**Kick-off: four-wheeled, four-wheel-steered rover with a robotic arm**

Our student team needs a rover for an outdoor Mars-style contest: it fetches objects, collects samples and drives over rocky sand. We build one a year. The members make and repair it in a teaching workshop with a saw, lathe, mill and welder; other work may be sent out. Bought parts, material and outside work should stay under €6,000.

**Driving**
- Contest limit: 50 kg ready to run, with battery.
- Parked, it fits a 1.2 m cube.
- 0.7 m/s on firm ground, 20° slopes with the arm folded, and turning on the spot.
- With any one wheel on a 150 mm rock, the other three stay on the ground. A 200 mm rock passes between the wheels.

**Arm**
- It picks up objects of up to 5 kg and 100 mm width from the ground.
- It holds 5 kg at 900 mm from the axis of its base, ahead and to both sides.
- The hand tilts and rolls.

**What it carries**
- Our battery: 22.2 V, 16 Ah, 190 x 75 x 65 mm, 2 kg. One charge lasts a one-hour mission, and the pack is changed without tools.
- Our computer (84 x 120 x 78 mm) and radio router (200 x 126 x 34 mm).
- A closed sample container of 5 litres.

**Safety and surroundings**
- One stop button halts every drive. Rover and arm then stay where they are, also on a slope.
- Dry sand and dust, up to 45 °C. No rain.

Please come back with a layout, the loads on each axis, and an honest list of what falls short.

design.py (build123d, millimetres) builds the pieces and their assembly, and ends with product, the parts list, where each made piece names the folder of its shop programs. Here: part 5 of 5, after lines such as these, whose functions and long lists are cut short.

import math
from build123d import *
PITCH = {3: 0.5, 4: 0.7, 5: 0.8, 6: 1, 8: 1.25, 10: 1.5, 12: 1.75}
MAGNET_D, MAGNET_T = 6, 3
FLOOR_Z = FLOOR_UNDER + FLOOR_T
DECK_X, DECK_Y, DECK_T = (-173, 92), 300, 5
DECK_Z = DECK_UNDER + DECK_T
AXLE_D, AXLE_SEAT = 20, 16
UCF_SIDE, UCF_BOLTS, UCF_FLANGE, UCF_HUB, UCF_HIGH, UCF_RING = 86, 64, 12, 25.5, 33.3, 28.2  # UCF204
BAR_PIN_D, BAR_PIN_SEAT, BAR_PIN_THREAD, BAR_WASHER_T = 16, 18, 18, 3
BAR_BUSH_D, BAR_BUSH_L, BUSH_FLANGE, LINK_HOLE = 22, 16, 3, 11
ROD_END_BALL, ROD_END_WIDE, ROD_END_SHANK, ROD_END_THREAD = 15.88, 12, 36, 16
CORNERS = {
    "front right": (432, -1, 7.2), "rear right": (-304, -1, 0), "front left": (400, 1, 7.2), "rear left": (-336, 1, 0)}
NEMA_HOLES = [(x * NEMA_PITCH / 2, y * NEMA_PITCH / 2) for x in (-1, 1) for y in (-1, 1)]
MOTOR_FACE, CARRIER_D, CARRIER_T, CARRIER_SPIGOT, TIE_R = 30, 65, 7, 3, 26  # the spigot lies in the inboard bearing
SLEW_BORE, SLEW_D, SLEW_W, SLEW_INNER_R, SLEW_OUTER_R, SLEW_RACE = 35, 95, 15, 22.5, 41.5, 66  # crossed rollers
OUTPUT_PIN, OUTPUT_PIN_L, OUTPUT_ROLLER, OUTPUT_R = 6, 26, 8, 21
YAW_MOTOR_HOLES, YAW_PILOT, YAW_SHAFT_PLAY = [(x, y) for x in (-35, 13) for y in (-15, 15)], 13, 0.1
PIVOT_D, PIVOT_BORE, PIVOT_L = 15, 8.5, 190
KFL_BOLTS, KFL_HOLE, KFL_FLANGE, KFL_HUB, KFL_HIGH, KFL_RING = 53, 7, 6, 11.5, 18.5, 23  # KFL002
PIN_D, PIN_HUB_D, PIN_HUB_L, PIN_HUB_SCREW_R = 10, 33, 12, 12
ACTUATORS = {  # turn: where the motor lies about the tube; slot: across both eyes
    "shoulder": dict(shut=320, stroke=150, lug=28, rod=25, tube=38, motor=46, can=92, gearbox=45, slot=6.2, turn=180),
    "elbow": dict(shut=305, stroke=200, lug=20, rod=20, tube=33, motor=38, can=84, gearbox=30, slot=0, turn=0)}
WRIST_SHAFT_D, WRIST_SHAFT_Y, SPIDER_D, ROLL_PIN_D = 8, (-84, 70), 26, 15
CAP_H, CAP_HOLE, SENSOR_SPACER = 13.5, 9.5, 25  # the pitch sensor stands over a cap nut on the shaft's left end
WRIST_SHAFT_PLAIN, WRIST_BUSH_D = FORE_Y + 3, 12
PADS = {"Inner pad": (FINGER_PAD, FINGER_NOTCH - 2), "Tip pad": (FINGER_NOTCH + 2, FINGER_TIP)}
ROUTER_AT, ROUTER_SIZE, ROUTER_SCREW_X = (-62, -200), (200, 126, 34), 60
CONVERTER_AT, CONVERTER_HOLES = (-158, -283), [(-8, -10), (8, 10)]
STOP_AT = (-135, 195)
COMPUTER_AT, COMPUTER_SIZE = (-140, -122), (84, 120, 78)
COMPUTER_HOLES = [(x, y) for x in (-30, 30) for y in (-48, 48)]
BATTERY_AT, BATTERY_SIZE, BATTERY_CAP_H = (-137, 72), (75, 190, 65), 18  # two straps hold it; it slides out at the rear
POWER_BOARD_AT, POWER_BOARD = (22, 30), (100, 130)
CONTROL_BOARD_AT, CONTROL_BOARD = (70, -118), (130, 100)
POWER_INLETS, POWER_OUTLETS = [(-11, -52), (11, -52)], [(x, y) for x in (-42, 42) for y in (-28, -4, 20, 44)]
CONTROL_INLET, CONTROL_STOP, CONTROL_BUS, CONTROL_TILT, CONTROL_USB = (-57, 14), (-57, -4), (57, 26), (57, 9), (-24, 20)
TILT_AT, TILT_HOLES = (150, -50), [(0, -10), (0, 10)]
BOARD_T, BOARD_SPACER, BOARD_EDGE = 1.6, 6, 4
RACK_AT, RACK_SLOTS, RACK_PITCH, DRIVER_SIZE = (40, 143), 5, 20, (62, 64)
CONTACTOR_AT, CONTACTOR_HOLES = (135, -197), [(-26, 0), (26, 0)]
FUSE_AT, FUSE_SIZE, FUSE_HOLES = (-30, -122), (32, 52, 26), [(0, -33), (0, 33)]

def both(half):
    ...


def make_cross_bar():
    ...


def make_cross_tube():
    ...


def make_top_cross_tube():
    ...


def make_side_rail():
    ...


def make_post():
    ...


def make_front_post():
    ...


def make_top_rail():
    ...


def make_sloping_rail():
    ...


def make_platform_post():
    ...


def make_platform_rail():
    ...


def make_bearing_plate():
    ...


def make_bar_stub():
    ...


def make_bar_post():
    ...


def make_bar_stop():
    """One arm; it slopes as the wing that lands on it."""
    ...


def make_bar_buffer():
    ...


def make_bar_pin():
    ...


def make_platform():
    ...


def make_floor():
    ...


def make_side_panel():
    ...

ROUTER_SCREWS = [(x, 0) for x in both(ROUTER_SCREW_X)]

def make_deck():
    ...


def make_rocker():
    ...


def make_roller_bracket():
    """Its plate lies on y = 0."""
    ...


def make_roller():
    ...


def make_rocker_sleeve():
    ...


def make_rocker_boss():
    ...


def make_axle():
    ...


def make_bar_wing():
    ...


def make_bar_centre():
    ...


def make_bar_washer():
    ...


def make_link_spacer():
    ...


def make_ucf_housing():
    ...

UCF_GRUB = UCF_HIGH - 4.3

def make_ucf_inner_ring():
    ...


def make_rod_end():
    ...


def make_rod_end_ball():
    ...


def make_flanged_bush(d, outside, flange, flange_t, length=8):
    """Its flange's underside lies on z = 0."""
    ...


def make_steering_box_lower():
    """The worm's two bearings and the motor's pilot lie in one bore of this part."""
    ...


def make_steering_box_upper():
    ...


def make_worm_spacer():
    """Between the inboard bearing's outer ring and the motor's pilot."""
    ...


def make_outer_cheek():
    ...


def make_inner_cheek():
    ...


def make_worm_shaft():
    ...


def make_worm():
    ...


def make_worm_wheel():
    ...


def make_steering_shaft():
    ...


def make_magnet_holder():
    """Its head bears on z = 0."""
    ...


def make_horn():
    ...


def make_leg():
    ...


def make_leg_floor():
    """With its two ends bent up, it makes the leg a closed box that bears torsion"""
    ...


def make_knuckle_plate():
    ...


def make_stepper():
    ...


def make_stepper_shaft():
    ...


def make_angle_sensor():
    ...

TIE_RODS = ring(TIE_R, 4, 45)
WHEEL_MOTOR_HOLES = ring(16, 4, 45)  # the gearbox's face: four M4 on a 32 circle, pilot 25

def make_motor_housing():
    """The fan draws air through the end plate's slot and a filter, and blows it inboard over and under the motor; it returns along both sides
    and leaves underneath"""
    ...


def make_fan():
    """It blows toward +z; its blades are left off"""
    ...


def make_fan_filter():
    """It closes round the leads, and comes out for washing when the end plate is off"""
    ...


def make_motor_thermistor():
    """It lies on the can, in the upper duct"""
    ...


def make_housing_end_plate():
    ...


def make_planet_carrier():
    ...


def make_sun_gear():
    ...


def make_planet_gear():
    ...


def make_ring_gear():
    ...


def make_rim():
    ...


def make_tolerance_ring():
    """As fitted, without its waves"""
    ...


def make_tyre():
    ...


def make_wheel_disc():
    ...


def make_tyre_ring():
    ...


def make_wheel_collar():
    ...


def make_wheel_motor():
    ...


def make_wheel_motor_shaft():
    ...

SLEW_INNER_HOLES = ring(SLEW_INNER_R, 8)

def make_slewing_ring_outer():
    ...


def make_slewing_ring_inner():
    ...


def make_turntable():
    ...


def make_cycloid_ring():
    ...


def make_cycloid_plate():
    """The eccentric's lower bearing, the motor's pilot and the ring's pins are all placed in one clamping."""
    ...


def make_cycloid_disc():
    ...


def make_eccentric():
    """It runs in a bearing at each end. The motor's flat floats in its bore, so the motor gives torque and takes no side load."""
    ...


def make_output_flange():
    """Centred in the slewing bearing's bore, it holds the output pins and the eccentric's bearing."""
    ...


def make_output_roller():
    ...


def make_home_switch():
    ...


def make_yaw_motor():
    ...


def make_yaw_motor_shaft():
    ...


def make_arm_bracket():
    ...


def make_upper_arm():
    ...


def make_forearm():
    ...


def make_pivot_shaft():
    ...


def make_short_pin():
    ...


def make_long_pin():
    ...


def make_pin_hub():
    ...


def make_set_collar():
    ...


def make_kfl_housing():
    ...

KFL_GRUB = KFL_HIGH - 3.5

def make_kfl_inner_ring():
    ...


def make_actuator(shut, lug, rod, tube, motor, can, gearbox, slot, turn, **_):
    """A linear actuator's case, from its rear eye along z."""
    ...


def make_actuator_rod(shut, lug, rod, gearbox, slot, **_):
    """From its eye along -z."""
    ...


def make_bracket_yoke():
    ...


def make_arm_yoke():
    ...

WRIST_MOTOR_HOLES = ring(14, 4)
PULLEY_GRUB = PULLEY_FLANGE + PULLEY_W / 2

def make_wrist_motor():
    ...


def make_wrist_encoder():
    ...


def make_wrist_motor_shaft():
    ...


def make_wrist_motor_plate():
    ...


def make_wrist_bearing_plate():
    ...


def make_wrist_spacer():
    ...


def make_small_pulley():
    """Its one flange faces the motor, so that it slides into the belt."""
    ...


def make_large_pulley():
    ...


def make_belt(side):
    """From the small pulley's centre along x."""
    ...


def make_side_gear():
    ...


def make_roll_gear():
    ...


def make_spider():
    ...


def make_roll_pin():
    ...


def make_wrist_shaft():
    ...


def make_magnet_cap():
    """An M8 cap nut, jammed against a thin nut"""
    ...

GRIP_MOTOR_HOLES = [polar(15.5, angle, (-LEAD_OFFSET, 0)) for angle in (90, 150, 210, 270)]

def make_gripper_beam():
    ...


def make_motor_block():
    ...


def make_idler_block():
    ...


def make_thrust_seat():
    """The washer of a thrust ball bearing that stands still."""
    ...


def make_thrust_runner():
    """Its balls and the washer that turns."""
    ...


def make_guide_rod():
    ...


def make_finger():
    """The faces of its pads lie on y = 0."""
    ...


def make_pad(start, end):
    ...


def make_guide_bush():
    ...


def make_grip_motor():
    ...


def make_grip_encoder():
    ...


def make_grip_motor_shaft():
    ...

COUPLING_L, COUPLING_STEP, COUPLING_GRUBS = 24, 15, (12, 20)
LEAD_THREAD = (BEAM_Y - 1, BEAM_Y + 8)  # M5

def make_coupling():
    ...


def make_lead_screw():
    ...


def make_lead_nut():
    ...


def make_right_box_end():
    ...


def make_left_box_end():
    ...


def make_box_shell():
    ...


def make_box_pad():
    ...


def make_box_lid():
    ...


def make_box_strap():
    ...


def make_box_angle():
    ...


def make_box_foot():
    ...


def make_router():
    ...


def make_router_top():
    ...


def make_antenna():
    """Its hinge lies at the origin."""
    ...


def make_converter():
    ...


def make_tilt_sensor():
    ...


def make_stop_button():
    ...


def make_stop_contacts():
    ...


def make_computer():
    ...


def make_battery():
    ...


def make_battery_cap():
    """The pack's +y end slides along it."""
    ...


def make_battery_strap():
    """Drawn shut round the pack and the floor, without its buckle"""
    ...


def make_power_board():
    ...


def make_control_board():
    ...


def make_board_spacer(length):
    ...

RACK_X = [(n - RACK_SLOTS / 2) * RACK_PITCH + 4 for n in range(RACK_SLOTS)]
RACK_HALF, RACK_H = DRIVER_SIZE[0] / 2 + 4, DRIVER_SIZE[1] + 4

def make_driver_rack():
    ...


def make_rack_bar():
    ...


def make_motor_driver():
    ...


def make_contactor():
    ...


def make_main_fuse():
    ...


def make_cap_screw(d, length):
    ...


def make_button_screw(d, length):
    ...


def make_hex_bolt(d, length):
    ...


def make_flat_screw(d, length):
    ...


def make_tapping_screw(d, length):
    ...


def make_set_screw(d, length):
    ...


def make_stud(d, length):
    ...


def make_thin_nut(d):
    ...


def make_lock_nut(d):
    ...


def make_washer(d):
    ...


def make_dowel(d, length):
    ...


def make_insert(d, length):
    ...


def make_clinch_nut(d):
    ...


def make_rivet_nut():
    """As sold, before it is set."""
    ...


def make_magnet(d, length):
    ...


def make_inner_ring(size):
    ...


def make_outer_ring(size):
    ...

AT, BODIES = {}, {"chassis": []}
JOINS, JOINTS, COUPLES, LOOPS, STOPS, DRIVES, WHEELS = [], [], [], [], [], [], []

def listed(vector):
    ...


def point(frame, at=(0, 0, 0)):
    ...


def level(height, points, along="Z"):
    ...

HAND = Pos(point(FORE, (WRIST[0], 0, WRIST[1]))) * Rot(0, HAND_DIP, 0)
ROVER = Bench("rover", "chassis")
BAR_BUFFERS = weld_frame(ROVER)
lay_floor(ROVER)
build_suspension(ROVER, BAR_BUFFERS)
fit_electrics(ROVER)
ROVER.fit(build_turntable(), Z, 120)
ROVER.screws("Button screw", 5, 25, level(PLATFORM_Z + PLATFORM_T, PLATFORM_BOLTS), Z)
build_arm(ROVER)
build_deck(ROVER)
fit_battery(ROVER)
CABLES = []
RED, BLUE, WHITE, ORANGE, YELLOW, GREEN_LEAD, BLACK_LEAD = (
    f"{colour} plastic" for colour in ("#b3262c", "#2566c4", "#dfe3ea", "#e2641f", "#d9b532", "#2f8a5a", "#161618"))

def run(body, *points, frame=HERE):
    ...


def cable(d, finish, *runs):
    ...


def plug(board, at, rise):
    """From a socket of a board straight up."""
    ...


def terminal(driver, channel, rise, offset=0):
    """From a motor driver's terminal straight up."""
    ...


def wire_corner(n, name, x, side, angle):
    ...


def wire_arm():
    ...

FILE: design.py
def wire_supply():
    x, y = CONTACTOR_AT
    studs = [(x + dx, y, FLOOR_Z + 60) for dx in both(10)]
    end = BATTERY_AT[1] - BATTERY_SIZE[1] / 2
    pole = [[(BATTERY_AT[0] + dx, end, FLOOR_Z + z), (BATTERY_AT[0] + dx + 6, end - 16, FLOOR_Z + z), (BATTERY_AT[0] + dx + 40, end - 26, FLOOR_Z + z)]
            for dx, z in ((2, 38), (14, 50))]
    minus, plus = POWER_INLETS
    fuse, (wide, long, high) = Pos(*FUSE_AT, FLOOR_Z), FUSE_SIZE
    cable(7, ORANGE, run("chassis", *pole[0]), run("chassis", (-14, long, high + 6), (0, long / 2 + 10, high - 6), (0, long / 2, high - 8), frame=fuse))
    cable(7, ORANGE, run("chassis", (0, -long / 2, high - 8), (4, -long + 4, high), frame=fuse),
          run("chassis", (30, -172, 350), (x - 32, y, FLOOR_Z + 92), (x - 12, y, FLOOR_Z + 84), studs[0]))
    cable(7, ORANGE, run("chassis", studs[1], (x + 14, y, FLOOR_Z + 88), (x + 26, y + 40, FLOOR_Z + 96), (90, -50, 345)), plug(POWER_BOARD_AT, plus, 40)[::-1])
    cable(7, BLACK_LEAD, run("chassis", *pole[1]), plug(POWER_BOARD_AT, minus, 34)[::-1])
    button, second = ([run("chassis", (dx, dy, -47), (dx, dy, -66), frame=Pos(*STOP_AT, DECK_Z)) for dx in both(7)] for dy in both(10))
    coil_ends = [run("chassis", (x + dx, y + 50, 345), (x + dx, y + 19, FLOOR_Z + 30)) for dx in both(6)]
    cable(3, RED, run("chassis", (-wide / 2, 0, high - 8), (-wide, 4, high), frame=fuse), run("chassis", (-80, -40, 385)), button[0][::-1])
    cable(3, RED, button[1], run("chassis", (-20, 100, 395), (100, -120, 395)), coil_ends[0])
    cable(3, RED, button[0], second[0][::-1])
    cable(3, RED, second[1], run("chassis", (-60, 195, 385)), terminal(0, 1, 18, -6)[::-1])  # the stop line
    for driver in range(RACK_SLOTS - 1):
        cable(3, RED, terminal(driver, 1, 12, 6), terminal(driver + 1, 1, 12, -6)[::-1])
    cable(3, RED, terminal(RACK_SLOTS - 1, 1, 20, 6), run("chassis", (100, 110, 372), (40, -60, 350)), plug(CONTROL_BOARD_AT, CONTROL_STOP, 36)[::-1])
    cable(3, BLACK_LEAD, coil_ends[1][::-1], run("chassis", (70, -70, 362)), plug(POWER_BOARD_AT, minus, 44)[::-1])
    for driver, outlet in enumerate(POWER_OUTLETS[3:]):
        at = (RACK_AT[0] + RACK_X[driver] + 7, RACK_AT[1] - 7, FLOOR_Z + RACK_H - 12)
        cable(5, BLUE, plug(POWER_BOARD_AT, outlet, 24 + 5 * driver),
              run("chassis", (at[0] + 3, at[1] - 50, at[2] - 14), (at[0] + 8, at[1] - 22, at[2] - 12), (at[0] + 7.5, at[1] - 2, at[2] - 10), (at[0] + 3, at[1] + 6, at[2] - 2)))
    cable(4, RED, plug(POWER_BOARD_AT, POWER_OUTLETS[0], 24), plug(CONTROL_BOARD_AT, CONTROL_INLET, 24)[::-1])
    face = COMPUTER_AT[0] + COMPUTER_SIZE[0] / 2 - 10

    def socket(dy):
        return run("chassis", (face + 34, COMPUTER_AT[1] + dy, FLOOR_Z + 22), (face, COMPUTER_AT[1] + dy, FLOOR_Z + 19))

    cable(4, RED, plug(POWER_BOARD_AT, POWER_OUTLETS[1], 30), run("chassis", (-24, -70, 305)), socket(30))
    cable(4, BLUE, plug(CONTROL_BOARD_AT, CONTROL_USB, 26), socket(10))
    cable(3, GREEN_LEAD, plug(CONTROL_BOARD_AT, CONTROL_TILT, 26), plug(TILT_AT, (-7, 0), 26)[::-1])
    cable(3, YELLOW, plug(CONTROL_BOARD_AT, CONTROL_BUS, 40), run("chassis", (112, 60, 362)), terminal(4, -1, 18, -5)[::-1])
    for driver in range(RACK_SLOTS - 1):
        cable(3, YELLOW, terminal(driver + 1, -1, 12, -5), terminal(driver, -1, 12, 5)[::-1])
    cx, cy = CONVERTER_AT
    board = DECK_Z + BOARD_SPACER + 6
    cable(4, RED, plug(POWER_BOARD_AT, POWER_OUTLETS[2], 60), run("chassis", (-60, -60, 400), (-140, -215, 405), (-165, -265, 432), (-183, -276, 452), (-186, cy, board - 2), (cx - 13, cy, board)))
    rear = ROUTER_AT[1] - ROUTER_SIZE[1] / 2
    cable(3, BLACK_LEAD, run("chassis", (cx + 13, cy, board), (-132, cy - 3, board), (-117, cy + 4, DECK_Z + 14), (ROUTER_AT[0] - 54, rear + 10, DECK_Z + 14)))
    cable(5, BLUE, run("chassis", (ROUTER_AT[0] - 38, rear + 12, DECK_Z + 14), (ROUTER_AT[0] - 42, rear - 24, DECK_Z + 16), (-150, -318, 490), (-192, -296, 478),
                       (-186, -262, 452), (-160, -257, 424), (-120, -222, 405), (-70, -205, 365), (-48, -175, 310)), socket(-30))  # clear of the rocker's swing


for number, (corner, (along, hand, steer)) in enumerate(CORNERS.items()):
    wire_corner(number, corner, along, hand, steer)
wire_arm()
wire_supply()


# ---------------------------------------------------------------- what the pieces are
STEEL, SHAFT_STEEL, ALU, ALU_SHEET = "mild steel S235", "steel C45", "aluminium 6061-T6", "aluminium 5052-H32"
STRONG_ALU, TOUGH_STEEL = "aluminium 7075-T6", "alloy steel 42CrMo4"  # the latter as sold, quenched and tempered
RUBBER, FOAM = "rubber NR", "foam"
FRAME_BLACK, DARK_STEEL = "#17181a paint", "#5d5553 paint"
MADE = {
    (ALU, FRAME_BLACK): ["Cross bar", "Cross tube", "Top cross tube", "Side rail", "Post", "Front post", "Top rail", "Sloping rail", "Platform post",
                           "Platform rail", "Bearing plate", "Bar stub", "Bar post", "Bar stop"],
    (ALU, DARK_STEEL): ["Rocker", "Rocker boss"],
    (STEEL, "#5a4338 paint"): ["Box strap", "Box angle", "Box foot"],
    (STEEL, "zinc steel"): ["Bar washer"],
    (STEEL, "steel"): ["Bar pin", "Rocker sleeve"],
    (SHAFT_STEEL, "steel"): ["Worm shaft", "Sun gear", "Eccentric", "Pivot shaft", "Roll pin", "Link spacer"],
    (TOUGH_STEEL, "steel"): ["Axle", "Steering shaft", "Cycloid disc", "Short pin", "Long pin", "Wrist shaft", "Guide rod"],
    ("phosphor bronze", "bronze"): ["Output roller"],
    (ALU, "aluminium"): ["Bar wing", "Bar centre", "Turntable", "Cycloid plate", "Cycloid ring", "Output flange", "Pin hub", "Spider", "Wrist spacer",
                         "Bracket yoke", "Arm yoke", "Planet carrier", "Worm spacer", "Magnet holder", "Magnet cap"],
    (ALU, "#26282b paint"): ["Platform"],
    (STRONG_ALU, "aluminium"): ["Side gear", "Roll gear"],
    (ALU_SHEET, "aluminium"): ["Arm bracket", "Upper arm", "Forearm", "Gripper beam", "Wrist motor plate", "Wrist bearing plate", "Tyre ring",
                               "Inner cheek", "Outer cheek"],
    (ALU_SHEET, DARK_STEEL): ["Horn", "Knuckle plate", "Housing end plate", "Wheel disc"],
    (ALU_SHEET, "#a9adb0 paint"): ["Leg", "Leg floor"],
    (ALU_SHEET, "#b9aea6 paint"): ["Box shell"],
    (ALU_SHEET, "#3b3c42 paint"): ["Box lid"],
    ("MDF", "MDF"): ["Floor", "Deck", "Side panel"],
    ("acetal (POM)", "white plastic"): ["Planet gear"],
    ("PETG", "#a9adb3 plastic"): ["Wheel collar"],
    ("PETG", "#b4c0c8 plastic"): ["Right box end", "Left box end", "Driver rack", "Rack bar"],
    ("PA12", "#1c1d20 plastic"): ["Steering box lower", "Steering box upper", "Motor housing", "Rim", "Ring gear", "Finger", "Battery cap"],
    ("PA12", "#a9adb3 plastic"): ["Motor block", "Idler block", "Large pulley"],
    (RUBBER, "#e3d9cf plastic"): ["Tyre"],
    (RUBBER, "black rubber"): [*PADS, "Bar buffer"],
    (FOAM, "black rubber"): ["Fan filter"],
    ("FR4", "green"): ["Power board", "Control board"],
}
STANDARD = {"Cap screw": "ISO4762", "Button screw": "ISO7380", "Hex bolt": "ISO4017", "Flat screw": "ISO10642", "Set screw": "ISO4026",
            "Tapping screw": "TAPPING", "Lock nut": "ISO10511", "Thin nut": "ISO4035", "Washer": "ISO7089",
            "Dowel": "ISO2338", "Stud": "ROD", "Insert": "INSERT", "Clinch nut": "CLINCH"}


def tapped(d, points, span, along="Z"):
    return [{"male": False, "d": d, "pitch": PITCH[d], "from": listed(a), "to": listed(b)}
            for a, b in zip(level(span[0], points, along), level(span[1], points, along))]


def unit(name, **parts):
    """A bought unit; each of its parts is (finish, material, grams) or these and its tapped holes."""
    return {piece.replace("_", " "): {"bought": name, **dict(zip(("finish", "material", "grams", "threads"), about))} for piece, about in parts.items()}


BLACK, GREEN, BRIGHT = "black plastic", "#1f6b45 plastic", ("steel", "steel")
ACTUATOR = "linear actuator 24 V, {}, stroke {stroke}, 10 mm eyes, self-locking, with adjustable limit switches and potentiometer"
LEAD_SCREW = "lead screw T8 x 2, right and left hand, with two brass nuts"
UCF_INSERT = (*BRIGHT, 72, tapped(6, [(0, UCF_GRUB)], (UCF_RING / 2, AXLE_D / 2), "X"))
STOP_THREAD = {"d": 22, "pitch": 1.5, "from": [0, 0, -DECK_T], "to": [0, 0, -DECK_T - 10]}
BOUGHT = {
    **unit("flange bearing unit UCF204", Rocker_bearing_housing=("#44554f paint", "cast iron", 538), Rocker_bearing_inner_ring=UCF_INSERT),
    **unit("flange bearing unit UCFPL204, thermoplastic housing", Inboard_bearing_housing=(BLACK, "PBT-GF30", 218), Inboard_bearing_inner_ring=UCF_INSERT),
    **unit("fixed castor 32 mm, polyurethane wheel, 35 kg", Roller_bracket=("#17181a paint", "steel", 34), Roller=("#e2571f plastic", "TPU", 12)),
    **unit("tolerance ring 78 x 81 x 10, spring steel strip", Tolerance_ring=("steel", "stainless spring steel 301", 8)),
    **unit("axial fan 40 x 40 x 10, 24 V 1.5 W, 11 m3/h", Fan=(BLACK, "PBT-GF30", 17)),
    **unit("inductive proximity switch 8 x 8 x 25, sensing at its side, 2 mm on all metals, 10 to 30 V, with lead", Home_switch=(BLACK, "PA6", 5)),
    **unit("surface thermistor NTC 10 k, to 150 C, with lead", Motor_thermistor=(BLACK, "PA6", 0.5)),
    **unit("tilt sensor module, six-axis inertial, I2C, 5 V", Tilt_sensor=(GREEN, "FR4", 3)),
    **unit("worm of a matched set, module 1, one start, right hand, 14 across, bore 8, case-hardened and ground",
           Worm=("steel", "case-hardening steel 16MnCr5", 17)),
    **unit("throated worm wheel of a matched set, module 1, 50 teeth, bore 17, bronze, 12 N m", Worm_wheel=("bronze", "phosphor bronze", 110)),
    **unit("thrust ball bearing F5-12M, 5 x 12 x 4", Thrust_bearing_seat=(*BRIGHT, 0.8), Thrust_bearing_runner=(*BRIGHT, 1.4)),
    **unit("ball bearing 608-2RS, 8 x 22 x 7", Bearing_608_inner_ring=(*BRIGHT, 3.5), Bearing_608_outer_ring=(*BRIGHT, 8.5)),
    **unit("ball bearing 688-2RS, 8 x 16 x 5", Bearing_688_inner_ring=(*BRIGHT, 1.3), Bearing_688_outer_ring=(*BRIGHT, 2.7)),
    **unit("ball bearing 698-2RS, 8 x 19 x 6", Bearing_698_inner_ring=(*BRIGHT, 2.2), Bearing_698_outer_ring=(*BRIGHT, 5)),
    **unit("ball bearing 6001-2RS, 12 x 28 x 8", Bearing_6001_inner_ring=(*BRIGHT, 6.5), Bearing_6001_outer_ring=(*BRIGHT, 15.5)),
    **unit("ball bearing 6904-2RS, 20 x 37 x 9", Bearing_6904_inner_ring=(*BRIGHT, 12), Bearing_6904_outer_ring=(*BRIGHT, 25)),
    **unit("magnet 6 x 3, NdFeB, magnetised across its diameter", Magnet_6x3=("nickel", "steel", 0.6)),
    **unit("wrapped bush 10 x 12 x 10, steel lined with PTFE", Guide_bush=(*BRIGHT, 2.6)),
    "Battery strap": {"bought": "hook-and-loop strap 20 x 400 with buckle", "finish": "black fabric", "material": "fabric", "grams": 9, "flexible": True},
    **unit("self-adhesive foot 28 x 3", Box_pad=("white plastic", "rubber", 2)),
    **unit("flange bearing unit KFL002", Arm_bearing_housing=("zinc", "zinc", 62),
           Arm_bearing_inner_ring=(*BRIGHT, 26, tapped(4, [(0, KFL_GRUB)], (KFL_RING / 2, PIVOT_D / 2), "Y"))),
    **unit("thin-section ball bearing 6812-2RS, 60 x 78 x 10", Bearing_6812_inner_ring=(*BRIGHT, 43), Bearing_6812_outer_ring=(*BRIGHT, 61)),
    **unit("crossed roller bearing 35 x 95 x 15, bolted", Slewing_ring_outer=(*BRIGHT, 371),
           Slewing_ring_inner=(*BRIGHT, 249, tapped(4, SLEW_INNER_HOLES, (0, SLEW_W)))),

    **unit("rod end M8 female", Rod_end=("zinc steel", "steel", 33, tapped(8, [(0, 0)], (-ROD_END_SHANK, ROD_END_THREAD - ROD_END_SHANK))),
           Rod_end_ball=(*BRIGHT, 10)),
    **unit("flanged bush 16 x 22 x 16, sintered bronze", Bar_bush=("bronze", "sintered bronze", 24)),
    **unit("flanged bush 8 x 12 x 8, sintered bronze", Wrist_bush=("bronze", "sintered bronze", 4.5)),
    **unit("stepper motor NEMA 17, 48 long, 2 A 0.59 N m", Stepper=("#1b1c1e paint", "steel", 385, tapped(3, NEMA_HOLES, (0, -4.5))),
           Stepper_shaft=(*BRIGHT, 4.5)),
    **unit("magnetic angle sensor module AS5600, 5 V", Angle_sensor=(GREEN, "FR4", 4)),
    **unit("planetary gear motor 42 mm on a 775 motor of 100 W without flux ring, 24 V 370 rpm 1.7 N m 4 A, with encoder and spring-applied brake 24 V 0.15 N m",
           Wheel_motor=(*BRIGHT, 773, tapped(4, WHEEL_MOTOR_HOLES, (0, -8))), Wheel_motor_shaft=(*BRIGHT, 11)),
    **unit("worm gear motor 58 x 40, 24 V 60 rpm 1.3 N m 1.2 A, with encoder",
           Turntable_motor=(*BRIGHT, 360, tapped(4, YAW_MOTOR_HOLES, (0, -6))), Turntable_motor_shaft=(*BRIGHT, 9)),
    **unit("planetary gear motor 36 mm, 24 V 60 rpm 3 N m 2 A, with encoder and spring-applied brake 24 V 0.06 N m",
           Wrist_motor=(*BRIGHT, 445, tapped(3, WRIST_MOTOR_HOLES, (0, -6))), Wrist_motor_shaft=(*BRIGHT, 12), Wrist_motor_encoder=(GREEN, "FR4", 12)),
    **unit("spur gear motor 37 mm 70 : 1, 24 V 140 rpm 0.75 N m 0.8 A, with encoder",
           Grip_motor=(*BRIGHT, 190, tapped(3, GRIP_MOTOR_HOLES, (0, -4))),
           Grip_motor_shaft=(*BRIGHT, 6), Grip_motor_encoder=(GREEN, "FR4", 10)),
    **unit(ACTUATOR.format("6000 N 5 mm/s 4 A", **ACTUATORS["shoulder"]),
           Shoulder_actuator=("aluminium", "aluminium", 1416), Shoulder_actuator_rod=(*BRIGHT, 564)),
    **unit(ACTUATOR.format("1000 N 10 mm/s 1.7 A", **ACTUATORS["elbow"]),
           Elbow_actuator=("aluminium", "aluminium", 822), Elbow_actuator_rod=(*BRIGHT, 398)),
    **unit("set collar DIN 705 A10", Set_collar=(*BRIGHT, 17, tapped(5, [(0, 5)], (10, PIN_D / 2), "X"))),
    **unit("timing pulley HTD 5M, 16 teeth, bore 8, one flange, no hub", Small_pulley=("aluminium", "aluminium", 16, tapped(4, [(0, PULLEY_GRUB)], (10, 4), "X"))),
    **unit("timing belt HTD 835-5M-15", Left_belt=("black rubber", "rubber", 45)),
    **unit("timing belt HTD 770-5M-15", Right_belt=("black rubber", "rubber", 42)),
    **unit("rigid coupling 6 x 8", Coupling=("aluminium", "aluminium", 10, tapped(4, [(0, z) for z in COUPLING_GRUBS], (8, 3), "X"))),
    **unit(LEAD_SCREW, Lead_screw=(*BRIGHT, 64, [{**tapped(5, [(0, 0)], LEAD_THREAD[::-1])[0], "male": True}]),
           **{"Right-hand_lead_nut": ("brass", "brass", 13), "Left-hand_lead_nut": ("brass", "brass", 13)}),
    **unit("Wi-Fi router 12 V 12 W with three antennas", Router=("#dfe2e6 plastic", "ABS", 170, tapped(3, ROUTER_SCREWS, (0, 8))),
           Router_top=("#1d2440 plastic", "ABS", 70), Antenna=("#d5dae2 plastic", "ABS", 14)),
    **unit("step-down converter module 24 V to 12 V 5 A", Converter=("#2a5fb0 plastic", "FR4", 16)),
    **unit("emergency stop button 22 mm, twist to release, 2 NC 10 A", Stop_button=("red plastic", "PA6", 30, [{**STOP_THREAD, "male": True}]),
           Stop_button_contacts=(BLACK, "PA6", 35, [{**STOP_THREAD, "male": False}])),
    **unit("single-board computer in a finned case, 9 to 36 V 25 W", Computer=("#141517 paint", "aluminium", 650, tapped(3, COMPUTER_HOLES, (0, 8)))),
    **unit("battery, lithium polymer 6S 22.2 V 16 Ah, with 80 A protection board, thermistor and XT90 plug",
           Battery=("#e2571f plastic", "PVC", 1950)),
    **unit("dual brushed DC motor driver 40 V 2 x 15 A with encoder, analogue, home and thermistor inputs, serial bus, "
           "and a 24 V enable input that also feeds its two brake outputs",
           Motor_driver=("#23407a plastic", "FR4", 45)),
    **unit("DC contactor 100 A, 24 V coil with suppressor", Contactor=(BLACK, "PA6", 190)),
    **unit("covered fuse holder 32 V with a MIDI fuse 60 A and a blade fuse 5 A", Main_fuse=(BLACK, "PA6", 55)),
    **{piece: {"bought": f"dowel pin ISO 8734 {d} m6 x {length}, hardened", "finish": "steel", "material": "bearing steel 100Cr6"}
       for piece, d, length in (("Dowel 5x20", 5, 20), ("Dowel 3x20", 3, 20), ("Output pin", OUTPUT_PIN, OUTPUT_PIN_L))},
    **unit("blind rivet nut M5, flat head, sheet 0.5-3, steel", Rivet_nut=("zinc steel", "zinc steel", 1.9, tapped(5, [(0, 0)], (-6.5, -12)))),
    **unit("nylon spacer 6 x 3.2 x 6", Board_spacer=("white plastic", "PA6", 0.2)),
    **unit("nylon spacer 6 x 3.2 x 25", Sensor_spacer=("white plastic", "PA6", 0.6)),
}


def piece_table():
    pieces = dict(BOUGHT)
    for (material, finish), names in MADE.items():
        pieces.update({name: {"folder": name.lower().replace(" ", "_"), "material": material, "finish": finish} for name in names})
    pieces["Planet carrier"]["threads"] = tapped(4, TIE_RODS, (0, CARRIER_T))
    for name in AT:
        if name not in pieces:
            kind, size = name.rsplit(" ", 1)
            pieces[name] = {"bought": f"{STANDARD[kind]} {size}" if kind in STANDARD else "BEARING " + name.split()[1]}
    return pieces


def copies(name, shape):
    return [at * shape for at in AT[name]]


if __name__ == "__main__":
    assembly = Compound(children=[
        *copies("Cross bar", make_cross_bar()),  # Cross bar
        *copies("Side rail", make_side_rail()),  # Side rail
        *copies("Cross tube", make_cross_tube()),  # Cross tube
        *copies("Top cross tube", make_top_cross_tube()),  # Top cross tube
        *copies("Post", make_post()),  # Post
        *copies("Front post", make_front_post()),  # Front post
        *copies("Top rail", make_top_rail()),  # Top rail
        *copies("Sloping rail", make_sloping_rail()),  # Sloping rail
        *copies("Bearing plate", make_bearing_plate()),  # Bearing plate
        *copies("Platform post", make_platform_post()),  # Platform post
        *copies("Platform rail", make_platform_rail()),  # Platform rail
        *copies("Bar stub", make_bar_stub()),  # Bar stub
        *copies("Bar post", make_bar_post()),  # Bar post
        *copies("Bar stop", make_bar_stop()),  # Bar stop
        *copies("Bar buffer", make_bar_buffer()),  # Bar buffer
        *copies("Bar pin", make_bar_pin()),  # Bar pin
        *copies("Rivet nut", make_rivet_nut()),  # Rivet nut
        *copies("Floor", make_floor()),  # Floor
        *copies("Side panel", make_side_panel()),  # Side panel
        *copies("Bar centre", make_bar_centre()),  # Bar centre
        *copies("Bar wing", make_bar_wing()),  # Bar wing
        *copies("Bar bush", make_flanged_bush(BAR_PIN_D, BAR_BUSH_D, 28, BUSH_FLANGE, BAR_BUSH_L)),  # Bar bush
        *copies("Bar washer", make_bar_washer()),  # Bar washer
        *copies("Rocker bearing housing", make_ucf_housing()),  # Rocker bearing housing
        *copies("Rocker bearing inner ring", make_ucf_inner_ring()),  # Rocker bearing inner ring
        *copies("Inboard bearing housing", make_ucf_housing()),  # Inboard bearing housing
        *copies("Inboard bearing inner ring", make_ucf_inner_ring()),  # Inboard bearing inner ring
        *copies("Axle", make_axle()),  # Axle
        *copies("Rocker", make_rocker()),  # Rocker
        *copies("Rocker boss", make_rocker_boss()),  # Rocker boss
        *copies("Rocker sleeve", make_rocker_sleeve()),  # Rocker sleeve
        *copies("Roller bracket", make_roller_bracket()),  # Roller bracket
        *copies("Roller", make_roller()),  # Roller
        *copies("Worm", make_worm()),  # Worm
        *copies("Worm shaft", make_worm_shaft()),  # Worm shaft
        *copies("Bearing 698 inner ring", make_inner_ring("698")),  # Bearing 698 inner ring
        *copies("Bearing 698 outer ring", make_outer_ring("698")),  # Bearing 698 outer ring
        *copies("Worm spacer", make_worm_spacer()),  # Worm spacer
        *copies("Bearing 6800 inner ring", make_inner_ring("6800")),  # Bearing 6800 inner ring
        *copies("Bearing 6800 outer ring", make_outer_ring("6800")),  # Bearing 6800 outer ring
        *copies("Inner cheek", make_inner_cheek()),  # Inner cheek
        *copies("Stepper", make_stepper()),  # Stepper
        *copies("Stepper shaft", make_stepper_shaft()),  # Stepper shaft
        *copies("Steering box lower", make_steering_box_lower()),  # Steering box lower
        *copies("Bearing 6904 inner ring", make_inner_ring("6904")),  # Bearing 6904 inner ring
        *copies("Bearing 6904 outer ring", make_outer_ring("6904")),  # Bearing 6904 outer ring
        *copies("Bearing 6002 inner ring", make_inner_ring("6002")),  # Bearing 6002 inner ring
        *copies("Bearing 6002 outer ring", make_outer_ring("6002")),  # Bearing 6002 outer ring
        *copies("Bearing 6001 inner ring", make_inner_ring("6001")),  # Bearing 6001 inner ring
        *copies("Bearing 6001 outer ring", make_outer_ring("6001")),  # Bearing 6001 outer ring
        *copies("Steering shaft", make_steering_shaft()),  # Steering shaft
        *copies("Worm wheel", make_worm_wheel()),  # Worm wheel
        *copies("Steering box upper", make_steering_box_upper()),  # Steering box upper
        *copies("Magnet holder", make_magnet_holder()),  # Magnet holder
        *copies("Angle sensor", make_angle_sensor()),  # Angle sensor
        *copies("Outer cheek", make_outer_cheek()),  # Outer cheek
        *copies("Horn", make_horn()),  # Horn
        *copies("Leg", make_leg()),  # Leg
        *copies("Leg floor", make_leg_floor()),  # Leg floor
        *copies("Rim", make_rim()),  # Rim
        *copies("Tolerance ring", make_tolerance_ring()),  # Tolerance ring
        *copies("Bearing 6812 inner ring", make_inner_ring("6812")),  # Bearing 6812 inner ring
        *copies("Bearing 6812 outer ring", make_outer_ring("6812")),  # Bearing 6812 outer ring
        *copies("Tyre ring", make_tyre_ring()),  # Tyre ring
        *copies("Wheel collar", make_wheel_collar()),  # Wheel collar
        *copies("Tyre", make_tyre()),  # Tyre
        *copies("Planet carrier", make_planet_carrier()),  # Planet carrier
        *copies("Wheel motor", make_wheel_motor()),  # Wheel motor
        *copies("Wheel motor shaft", make_wheel_motor_shaft()),  # Wheel motor shaft
        *copies("Sun gear", make_sun_gear()),  # Sun gear
        *copies("Wheel disc", make_wheel_disc()),  # Wheel disc
        *copies("Ring gear", make_ring_gear()),  # Ring gear
        *copies("Motor housing", make_motor_housing()),  # Motor housing
        *copies("Fan", make_fan()),  # Fan
        *copies("Fan filter", make_fan_filter()),  # Fan filter
        *copies("Motor thermistor", make_motor_thermistor()),  # Motor thermistor
        *copies("Housing end plate", make_housing_end_plate()),  # Housing end plate
        *copies("Planet gear", make_planet_gear()),  # Planet gear
        *copies("Knuckle plate", make_knuckle_plate()),  # Knuckle plate
        *copies("Rod end", make_rod_end()),  # Rod end
        *copies("Rod end ball", make_rod_end_ball()),  # Rod end ball
        *copies("Link spacer", make_link_spacer()),  # Link spacer
        *copies("Computer", make_computer()),  # Computer
        *copies("Board spacer", make_board_spacer(BOARD_SPACER)),  # Board spacer
        *copies("Power board", make_power_board()),  # Power board
        *copies("Control board", make_control_board()),  # Control board
        *copies("Tilt sensor", make_tilt_sensor()),  # Tilt sensor
        *copies("Driver rack", make_driver_rack()),  # Driver rack
        *copies("Motor driver", make_motor_driver()),  # Motor driver
        *copies("Rack bar", make_rack_bar()),  # Rack bar
        *copies("Contactor", make_contactor()),  # Contactor
        *copies("Main fuse", make_main_fuse()),  # Main fuse
        *copies("Battery", make_battery()),  # Battery
        *copies("Battery cap", make_battery_cap()),  # Battery cap
        *copies("Battery strap", make_battery_strap()),  # Battery strap
        *copies("Eccentric", make_eccentric()),  # Eccentric
        *copies("Bearing 6902 inner ring", make_inner_ring("6902")),  # Bearing 6902 inner ring
        *copies("Bearing 6902 outer ring", make_outer_ring("6902")),  # Bearing 6902 outer ring
        *copies("Cycloid disc", make_cycloid_disc()),  # Cycloid disc
        *copies("Cycloid plate", make_cycloid_plate()),  # Cycloid plate
        *copies("Turntable motor", make_yaw_motor()),  # Turntable motor
        *copies("Turntable motor shaft", make_yaw_motor_shaft()),  # Turntable motor shaft
        *copies("Cycloid ring", make_cycloid_ring()),  # Cycloid ring
        *copies("Turntable", make_turntable()),  # Turntable
        *copies("Bearing 6801 inner ring", make_inner_ring("6801")),  # Bearing 6801 inner ring
        *copies("Bearing 6801 outer ring", make_outer_ring("6801")),  # Bearing 6801 outer ring
        *copies("Platform", make_platform()),  # Platform
        *copies("Slewing ring outer", make_slewing_ring_outer()),  # Slewing ring outer
        *copies("Slewing ring inner", make_slewing_ring_inner()),  # Slewing ring inner
        *copies("Output flange", make_output_flange()),  # Output flange
        *copies("Output roller", make_output_roller()),  # Output roller
        *copies("Home switch", make_home_switch()),  # Home switch
        *copies("Output pin", make_dowel(OUTPUT_PIN, OUTPUT_PIN_L)),  # Output pin
        *copies("Arm bracket", make_arm_bracket()),  # Arm bracket
        *copies("Arm bearing housing", make_kfl_housing()),  # Arm bearing housing
        *copies("Arm bearing inner ring", make_kfl_inner_ring()),  # Arm bearing inner ring
        *copies("Pin hub", make_pin_hub()),  # Pin hub
        *copies("Bracket yoke", make_bracket_yoke()),  # Bracket yoke
        *copies("Upper arm", make_upper_arm()),  # Upper arm
        *copies("Pivot shaft", make_pivot_shaft()),  # Pivot shaft
        *copies("Forearm", make_forearm()),  # Forearm
        *copies("Roll gear", make_roll_gear()),  # Roll gear
        *copies("Gripper beam", make_gripper_beam()),  # Gripper beam
        *copies("Spider", make_spider()),  # Spider
        *copies("Roll pin", make_roll_pin()),  # Roll pin
        *copies("Side gear", make_side_gear()),  # Side gear
        *copies("Large pulley", make_large_pulley()),  # Large pulley
        *copies("Bearing 608 inner ring", make_inner_ring("608")),  # Bearing 608 inner ring
        *copies("Bearing 608 outer ring", make_outer_ring("608")),  # Bearing 608 outer ring
        *copies("Wrist bush", make_flanged_bush(WRIST_SHAFT_D, WRIST_BUSH_D, 16, 2)),  # Wrist bush
        *copies("Wrist shaft", make_wrist_shaft()),  # Wrist shaft
        *copies("Magnet cap", make_magnet_cap()),  # Magnet cap
        *copies("Sensor spacer", make_board_spacer(SENSOR_SPACER)),  # Sensor spacer
        *copies("Wrist motor plate", make_wrist_motor_plate()),  # Wrist motor plate
        *copies("Wrist bearing plate", make_wrist_bearing_plate()),  # Wrist bearing plate
        *copies("Wrist motor", make_wrist_motor()),  # Wrist motor
        *copies("Wrist motor shaft", make_wrist_motor_shaft()),  # Wrist motor shaft
        *copies("Wrist motor encoder", make_wrist_encoder()),  # Wrist motor encoder
        *copies("Small pulley", make_small_pulley()),  # Small pulley
        *copies("Wrist spacer", make_wrist_spacer()),  # Wrist spacer
        *copies("Left belt", make_belt(1)),  # Left belt
        *copies("Right belt", make_belt(-1)),  # Right belt
        *copies("Motor block", make_motor_block()),  # Motor block
        *copies("Grip motor", make_grip_motor()),  # Grip motor
        *copies("Grip motor shaft", make_grip_motor_shaft()),  # Grip motor shaft
        *copies("Grip motor encoder", make_grip_encoder()),  # Grip motor encoder
        *copies("Coupling", make_coupling()),  # Coupling
        *copies("Lead screw", make_lead_screw()),  # Lead screw
        *copies("Guide rod", make_guide_rod()),  # Guide rod
        *copies("Finger", make_finger()),  # Finger
        *copies("Guide bush", make_guide_bush()),  # Guide bush
        *copies("Inner pad", make_pad(*PADS["Inner pad"])),  # Inner pad
        *copies("Tip pad", make_pad(*PADS["Tip pad"])),  # Tip pad
        *copies("Left-hand lead nut", make_lead_nut()),  # Left-hand lead nut
        *copies("Right-hand lead nut", make_lead_nut()),  # Right-hand lead nut
        *copies("Idler block", make_idler_block()),  # Idler block
        *copies("Thrust bearing seat", make_thrust_seat()),  # Thrust bearing seat
        *copies("Thrust bearing runner", make_thrust_runner()),  # Thrust bearing runner
        *copies("Bearing 688 inner ring", make_inner_ring("688")),  # Bearing 688 inner ring
        *copies("Bearing 688 outer ring", make_outer_ring("688")),  # Bearing 688 outer ring
        *copies("Elbow actuator", make_actuator(**ACTUATORS["elbow"])),  # Elbow actuator
        *copies("Elbow actuator rod", make_actuator_rod(**ACTUATORS["elbow"])),  # Elbow actuator rod
        *copies("Set collar", make_set_collar()),  # Set collar
        *copies("Long pin", make_long_pin()),  # Long pin
        *copies("Short pin", make_short_pin()),  # Short pin
        *copies("Shoulder actuator", make_actuator(**ACTUATORS["shoulder"])),  # Shoulder actuator
        *copies("Shoulder actuator rod", make_actuator_rod(**ACTUATORS["shoulder"])),  # Shoulder actuator rod
        *copies("Arm yoke", make_arm_yoke()),  # Arm yoke
        *copies("Deck", make_deck()),  # Deck
        *copies("Box shell", make_box_shell()),  # Box shell
        *copies("Box pad", make_box_pad()),  # Box pad
        *copies("Box lid", make_box_lid()),  # Box lid
        *copies("Right box end", make_right_box_end()),  # Right box end
        *copies("Left box end", make_left_box_end()),  # Left box end
        *copies("Box strap", make_box_strap()),  # Box strap
        *copies("Box foot", make_box_foot()),  # Box foot
        *copies("Box angle", make_box_angle()),  # Box angle
        *copies("Converter", make_converter()),  # Converter
        *copies("Stop button", make_stop_button()),  # Stop button
        *copies("Stop button contacts", make_stop_contacts()),  # Stop button contacts
        *copies("Antenna", make_antenna()),  # Antenna
        *copies("Router", make_router()),  # Router
        *copies("Router top", make_router_top()),  # Router top
        *copies("Button screw M3x12", make_button_screw(3, 12)),  # Button screw M3x12
        *copies("Button screw M3x20", make_button_screw(3, 20)),  # Button screw M3x20
        *copies("Button screw M3x30", make_button_screw(3, 30)),  # Button screw M3x30
        *copies("Button screw M3x8", make_button_screw(3, 8)),  # Button screw M3x8
        *copies("Button screw M4x16", make_button_screw(4, 16)),  # Button screw M4x16
        *copies("Button screw M4x30", make_button_screw(4, 30)),  # Button screw M4x30
        *copies("Button screw M4x8", make_button_screw(4, 8)),  # Button screw M4x8
        *copies("Button screw M5x10", make_button_screw(5, 10)),  # Button screw M5x10
        *copies("Button screw M5x16", make_button_screw(5, 16)),  # Button screw M5x16
        *copies("Button screw M5x20", make_button_screw(5, 20)),  # Button screw M5x20
        *copies("Button screw M5x25", make_button_screw(5, 25)),  # Button screw M5x25
        *copies("Button screw M6x25", make_button_screw(6, 25)),  # Button screw M6x25
        *copies("Cap screw M3x6", make_cap_screw(3, 6)),  # Cap screw M3x6
        *copies("Cap screw M3x8", make_cap_screw(3, 8)),  # Cap screw M3x8
        *copies("Cap screw M4x10", make_cap_screw(4, 10)),  # Cap screw M4x10
        *copies("Cap screw M4x12", make_cap_screw(4, 12)),  # Cap screw M4x12
        *copies("Cap screw M4x16", make_cap_screw(4, 16)),  # Cap screw M4x16
        *copies("Cap screw M4x55", make_cap_screw(4, 55)),  # Cap screw M4x55
        *copies("Cap screw M4x8", make_cap_screw(4, 8)),  # Cap screw M4x8
        *copies("Cap screw M4x80", make_cap_screw(4, 80)),  # Cap screw M4x80
        *copies("Cap screw M5x12", make_cap_screw(5, 12)),  # Cap screw M5x12
        *copies("Cap screw M5x60", make_cap_screw(5, 60)),  # Cap screw M5x60
        *copies("Cap screw M8x65", make_cap_screw(8, 65)),  # Cap screw M8x65
        *copies("Clinch nut M4", make_clinch_nut(4)),  # Clinch nut M4
        *copies("Clinch nut M5", make_clinch_nut(5)),  # Clinch nut M5
        *copies("Dowel 3x10", make_dowel(3, 10)),  # Dowel 3x10
        *copies("Dowel 3x20", make_dowel(3, 20)),  # Dowel 3x20
        *copies("Dowel 4x24", make_dowel(4, 24)),  # Dowel 4x24
        *copies("Dowel 5x20", make_dowel(5, 20)),  # Dowel 5x20
        *copies("Dowel 8x16", make_dowel(8, 16)),  # Dowel 8x16
        *copies("Flat screw M4x12", make_flat_screw(4, 12)),  # Flat screw M4x12
        *copies("Flat screw M4x16", make_flat_screw(4, 16)),  # Flat screw M4x16
        *copies("Flat screw M4x25", make_flat_screw(4, 25)),  # Flat screw M4x25
        *copies("Hex bolt M10x45", make_hex_bolt(10, 45)),  # Hex bolt M10x45
        *copies("Hex bolt M4x35", make_hex_bolt(4, 35)),  # Hex bolt M4x35
        *copies("Hex bolt M5x12", make_hex_bolt(5, 12)),  # Hex bolt M5x12
        *copies("Hex bolt M5x90", make_hex_bolt(5, 90)),  # Hex bolt M5x90
        *copies("Insert M5x8", make_insert(5, 8)),  # Insert M5x8
        *copies("Lock nut M10", make_lock_nut(10)),  # Lock nut M10
        *copies("Lock nut M12", make_lock_nut(12)),  # Lock nut M12
        *copies("Lock nut M3", make_lock_nut(3)),  # Lock nut M3
        *copies("Lock nut M4", make_lock_nut(4)),  # Lock nut M4
        *copies("Lock nut M5", make_lock_nut(5)),  # Lock nut M5
        *copies("Lock nut M6", make_lock_nut(6)),  # Lock nut M6
        *copies("Lock nut M8", make_lock_nut(8)),  # Lock nut M8
        *copies("Magnet 6x3", make_magnet(MAGNET_D, MAGNET_T)),  # Magnet 6x3
        *copies("Set screw M3x4", make_set_screw(3, 4)),  # Set screw M3x4
        *copies("Set screw M4x4", make_set_screw(4, 4)),  # Set screw M4x4
        *copies("Set screw M4x5", make_set_screw(4, 5)),  # Set screw M4x5
        *copies("Set screw M4x6", make_set_screw(4, 6)),  # Set screw M4x6
        *copies("Set screw M5x5", make_set_screw(5, 5)),  # Set screw M5x5
        *copies("Set screw M6x5", make_set_screw(6, 5)),  # Set screw M6x5
        *copies("Set screw M6x8", make_set_screw(6, 8)),  # Set screw M6x8
        *copies("Stud M4x150", make_stud(4, 150)),  # Stud M4x150
        *copies("Stud M4x195", make_stud(4, 195)),  # Stud M4x195
        *copies("Stud M6x265", make_stud(6, 265)),  # Stud M6x265
        *copies("Stud M8x135", make_stud(8, 135)),  # Stud M8x135
        *copies("Tapping screw 2.9x16", make_tapping_screw(2.9, 16)),  # Tapping screw 2.9x16
        *copies("Tapping screw 2.9x9.5", make_tapping_screw(2.9, 9.5)),  # Tapping screw 2.9x9.5
        *copies("Tapping screw 3.5x13", make_tapping_screw(3.5, 13)),  # Tapping screw 3.5x13
        *copies("Tapping screw 3.5x19", make_tapping_screw(3.5, 19)),  # Tapping screw 3.5x19
        *copies("Tapping screw 3.5x9.5", make_tapping_screw(3.5, 9.5)),  # Tapping screw 3.5x9.5
        *copies("Thin nut M8", make_thin_nut(8)),  # Thin nut M8
        *copies("Washer M12", make_washer(12)),  # Washer M12
        *copies("Washer M6", make_washer(6)),  # Washer M6
        *copies("Washer M8", make_washer(8)),  # Washer M8
    ])

    product = {
        "name": "Four-wheel-steered rover with robotic arm",
        "yearly": 1,
        "pieces": piece_table(),
        "bodies": BODIES,
        # Screws in tapped metal, set screws, the magnet holders and the magnet cap get medium thread locker, which is no join here
        "joins": JOINS,
        "joints": JOINTS,
        "stops": STOPS,
        "loops": LOOPS,
        "couples": COUPLES,
        "drives": DRIVES,
        # Load chart. The bar gives both rockers the same moment, so a wheel lifts on a slope of 29 degrees folded; of 17 with the arm anywhere;
        # of 11 with 2 kg anywhere; of 11 with 5 kg within 600 of the turntable's axis; of 10 with 5 kg at full reach within 5 degrees of ahead.
        # Interlock. The controller weighs the load by the shoulder actuator's current as it lifts, and works out the lightest wheel's load from
        # that, the joints' sensors and the tilt sensor. It refuses any move of the arm that would leave that wheel under 30 N (as 5 kg at full reach
        # over a front wheel would), and any that would bring the hand to the sample box.
        # The wheels' ramps keep within that reserve. With the arm out or loaded they creep at 0.1 m/s, so that the brakes cannot tip the rover.
        "tools": [{"on": "Gripper beam-1", "at": point(HAND, (215, 0, 0)), "payload_kg": 5}],
        "rolls": {"along": [1, 0, 0], "wheels": WHEELS},
        # Supply: 6S pack, 22.2 V 16 Ah -> XT90 plug -> 60 A main fuse -> 100 A contactor -> power board. The plug is not drawn
        # With every drive at its limit it gives 60 A: wheels 40, arm 12, steering 5.5, computer and router 2. Brakes and fans take 2 A by the stop circuit.
        # Stop circuit: 5 A fuse -> the stop button's first contact -> contactor's coil -> minus. Its second contact feeds the stop line (22.2 V, 2 A):
        # the enable inputs of the five drivers, which also feed the six brakes and the fans, and the gate of the stepper drivers.
        # So the brakes shut whatever the motors feed back into the bus, and the drivers come up disabled.
        # Power board, one fused outlet each: two wheel drivers (25 A), three arm drivers (10 A), control board (7.5 A), computer (3 A),
        # 12 V converter for the router (2 A). A suppressor diode clamps the bus.
        # 5 V 1 A from the control board's regulator: its controller, the four steering angle sensors and the tilt sensor.
        # Drivers 1 and 2: the wheel motors (4 A, limit 10 A), their encoders, brakes and thermistors, by the leads wound round the rockers;
        # each fan hangs on its motor's brake output. A driver cuts a motor's current back from 70 C at the can, and stops it at 85.
        # Driver 3: turntable motor (limit 2 A) with its home switch, and shoulder actuator (2.2 A). The switch tells on which side of home
        # the turntable stands, so it is homed toward the sector's edge, away from the pegs.
        # Driver 4: elbow actuator (2.1 A), and left wrist motor (2.4 A) with its brake.
        # Driver 5: right wrist motor (2.4 A) with its brake and the pitch sensor, and gripper motor (1 A), which homes on its stop, with the roll sensor.
        # Encoders and potentiometers go to their motor's driver. Pitch and roll are read absolutely, and need no homing.
        # Control board: four stepper drivers with heat sinks (set to 2 A rms, 2.8 A peak), four sensor inputs, the tilt sensor, the stop line,
        # the DC drivers' serial bus, USB to the computer; Ethernet to the router.
        # Leads of several cores are drawn as one cable, without their plugs and ties
        "cables": CABLES,
        "order": ROVER.steps,
        "show": [
            {"move": {"roll": 300}, "seconds": 1.2},
            {"move": {"turntable": -30, "shoulder": 60, "elbow": -20, "wrist pitch": -20, "grip": 40}, "seconds": 1.8},
            {"move": {"grip": 0}, "seconds": 0.6},
            {"move": {"turntable": 30, "shoulder": 10, "elbow": -45, "wrist roll": 90}, "seconds": 1.6},
            {"move": {f"{name} steering": 45 * side * math.copysign(1, -x) for name, (x, side, _) in CORNERS.items()}, "seconds": 1},
        ],
        "spec": {"grams": 49000, "volts": 22.2},
    }
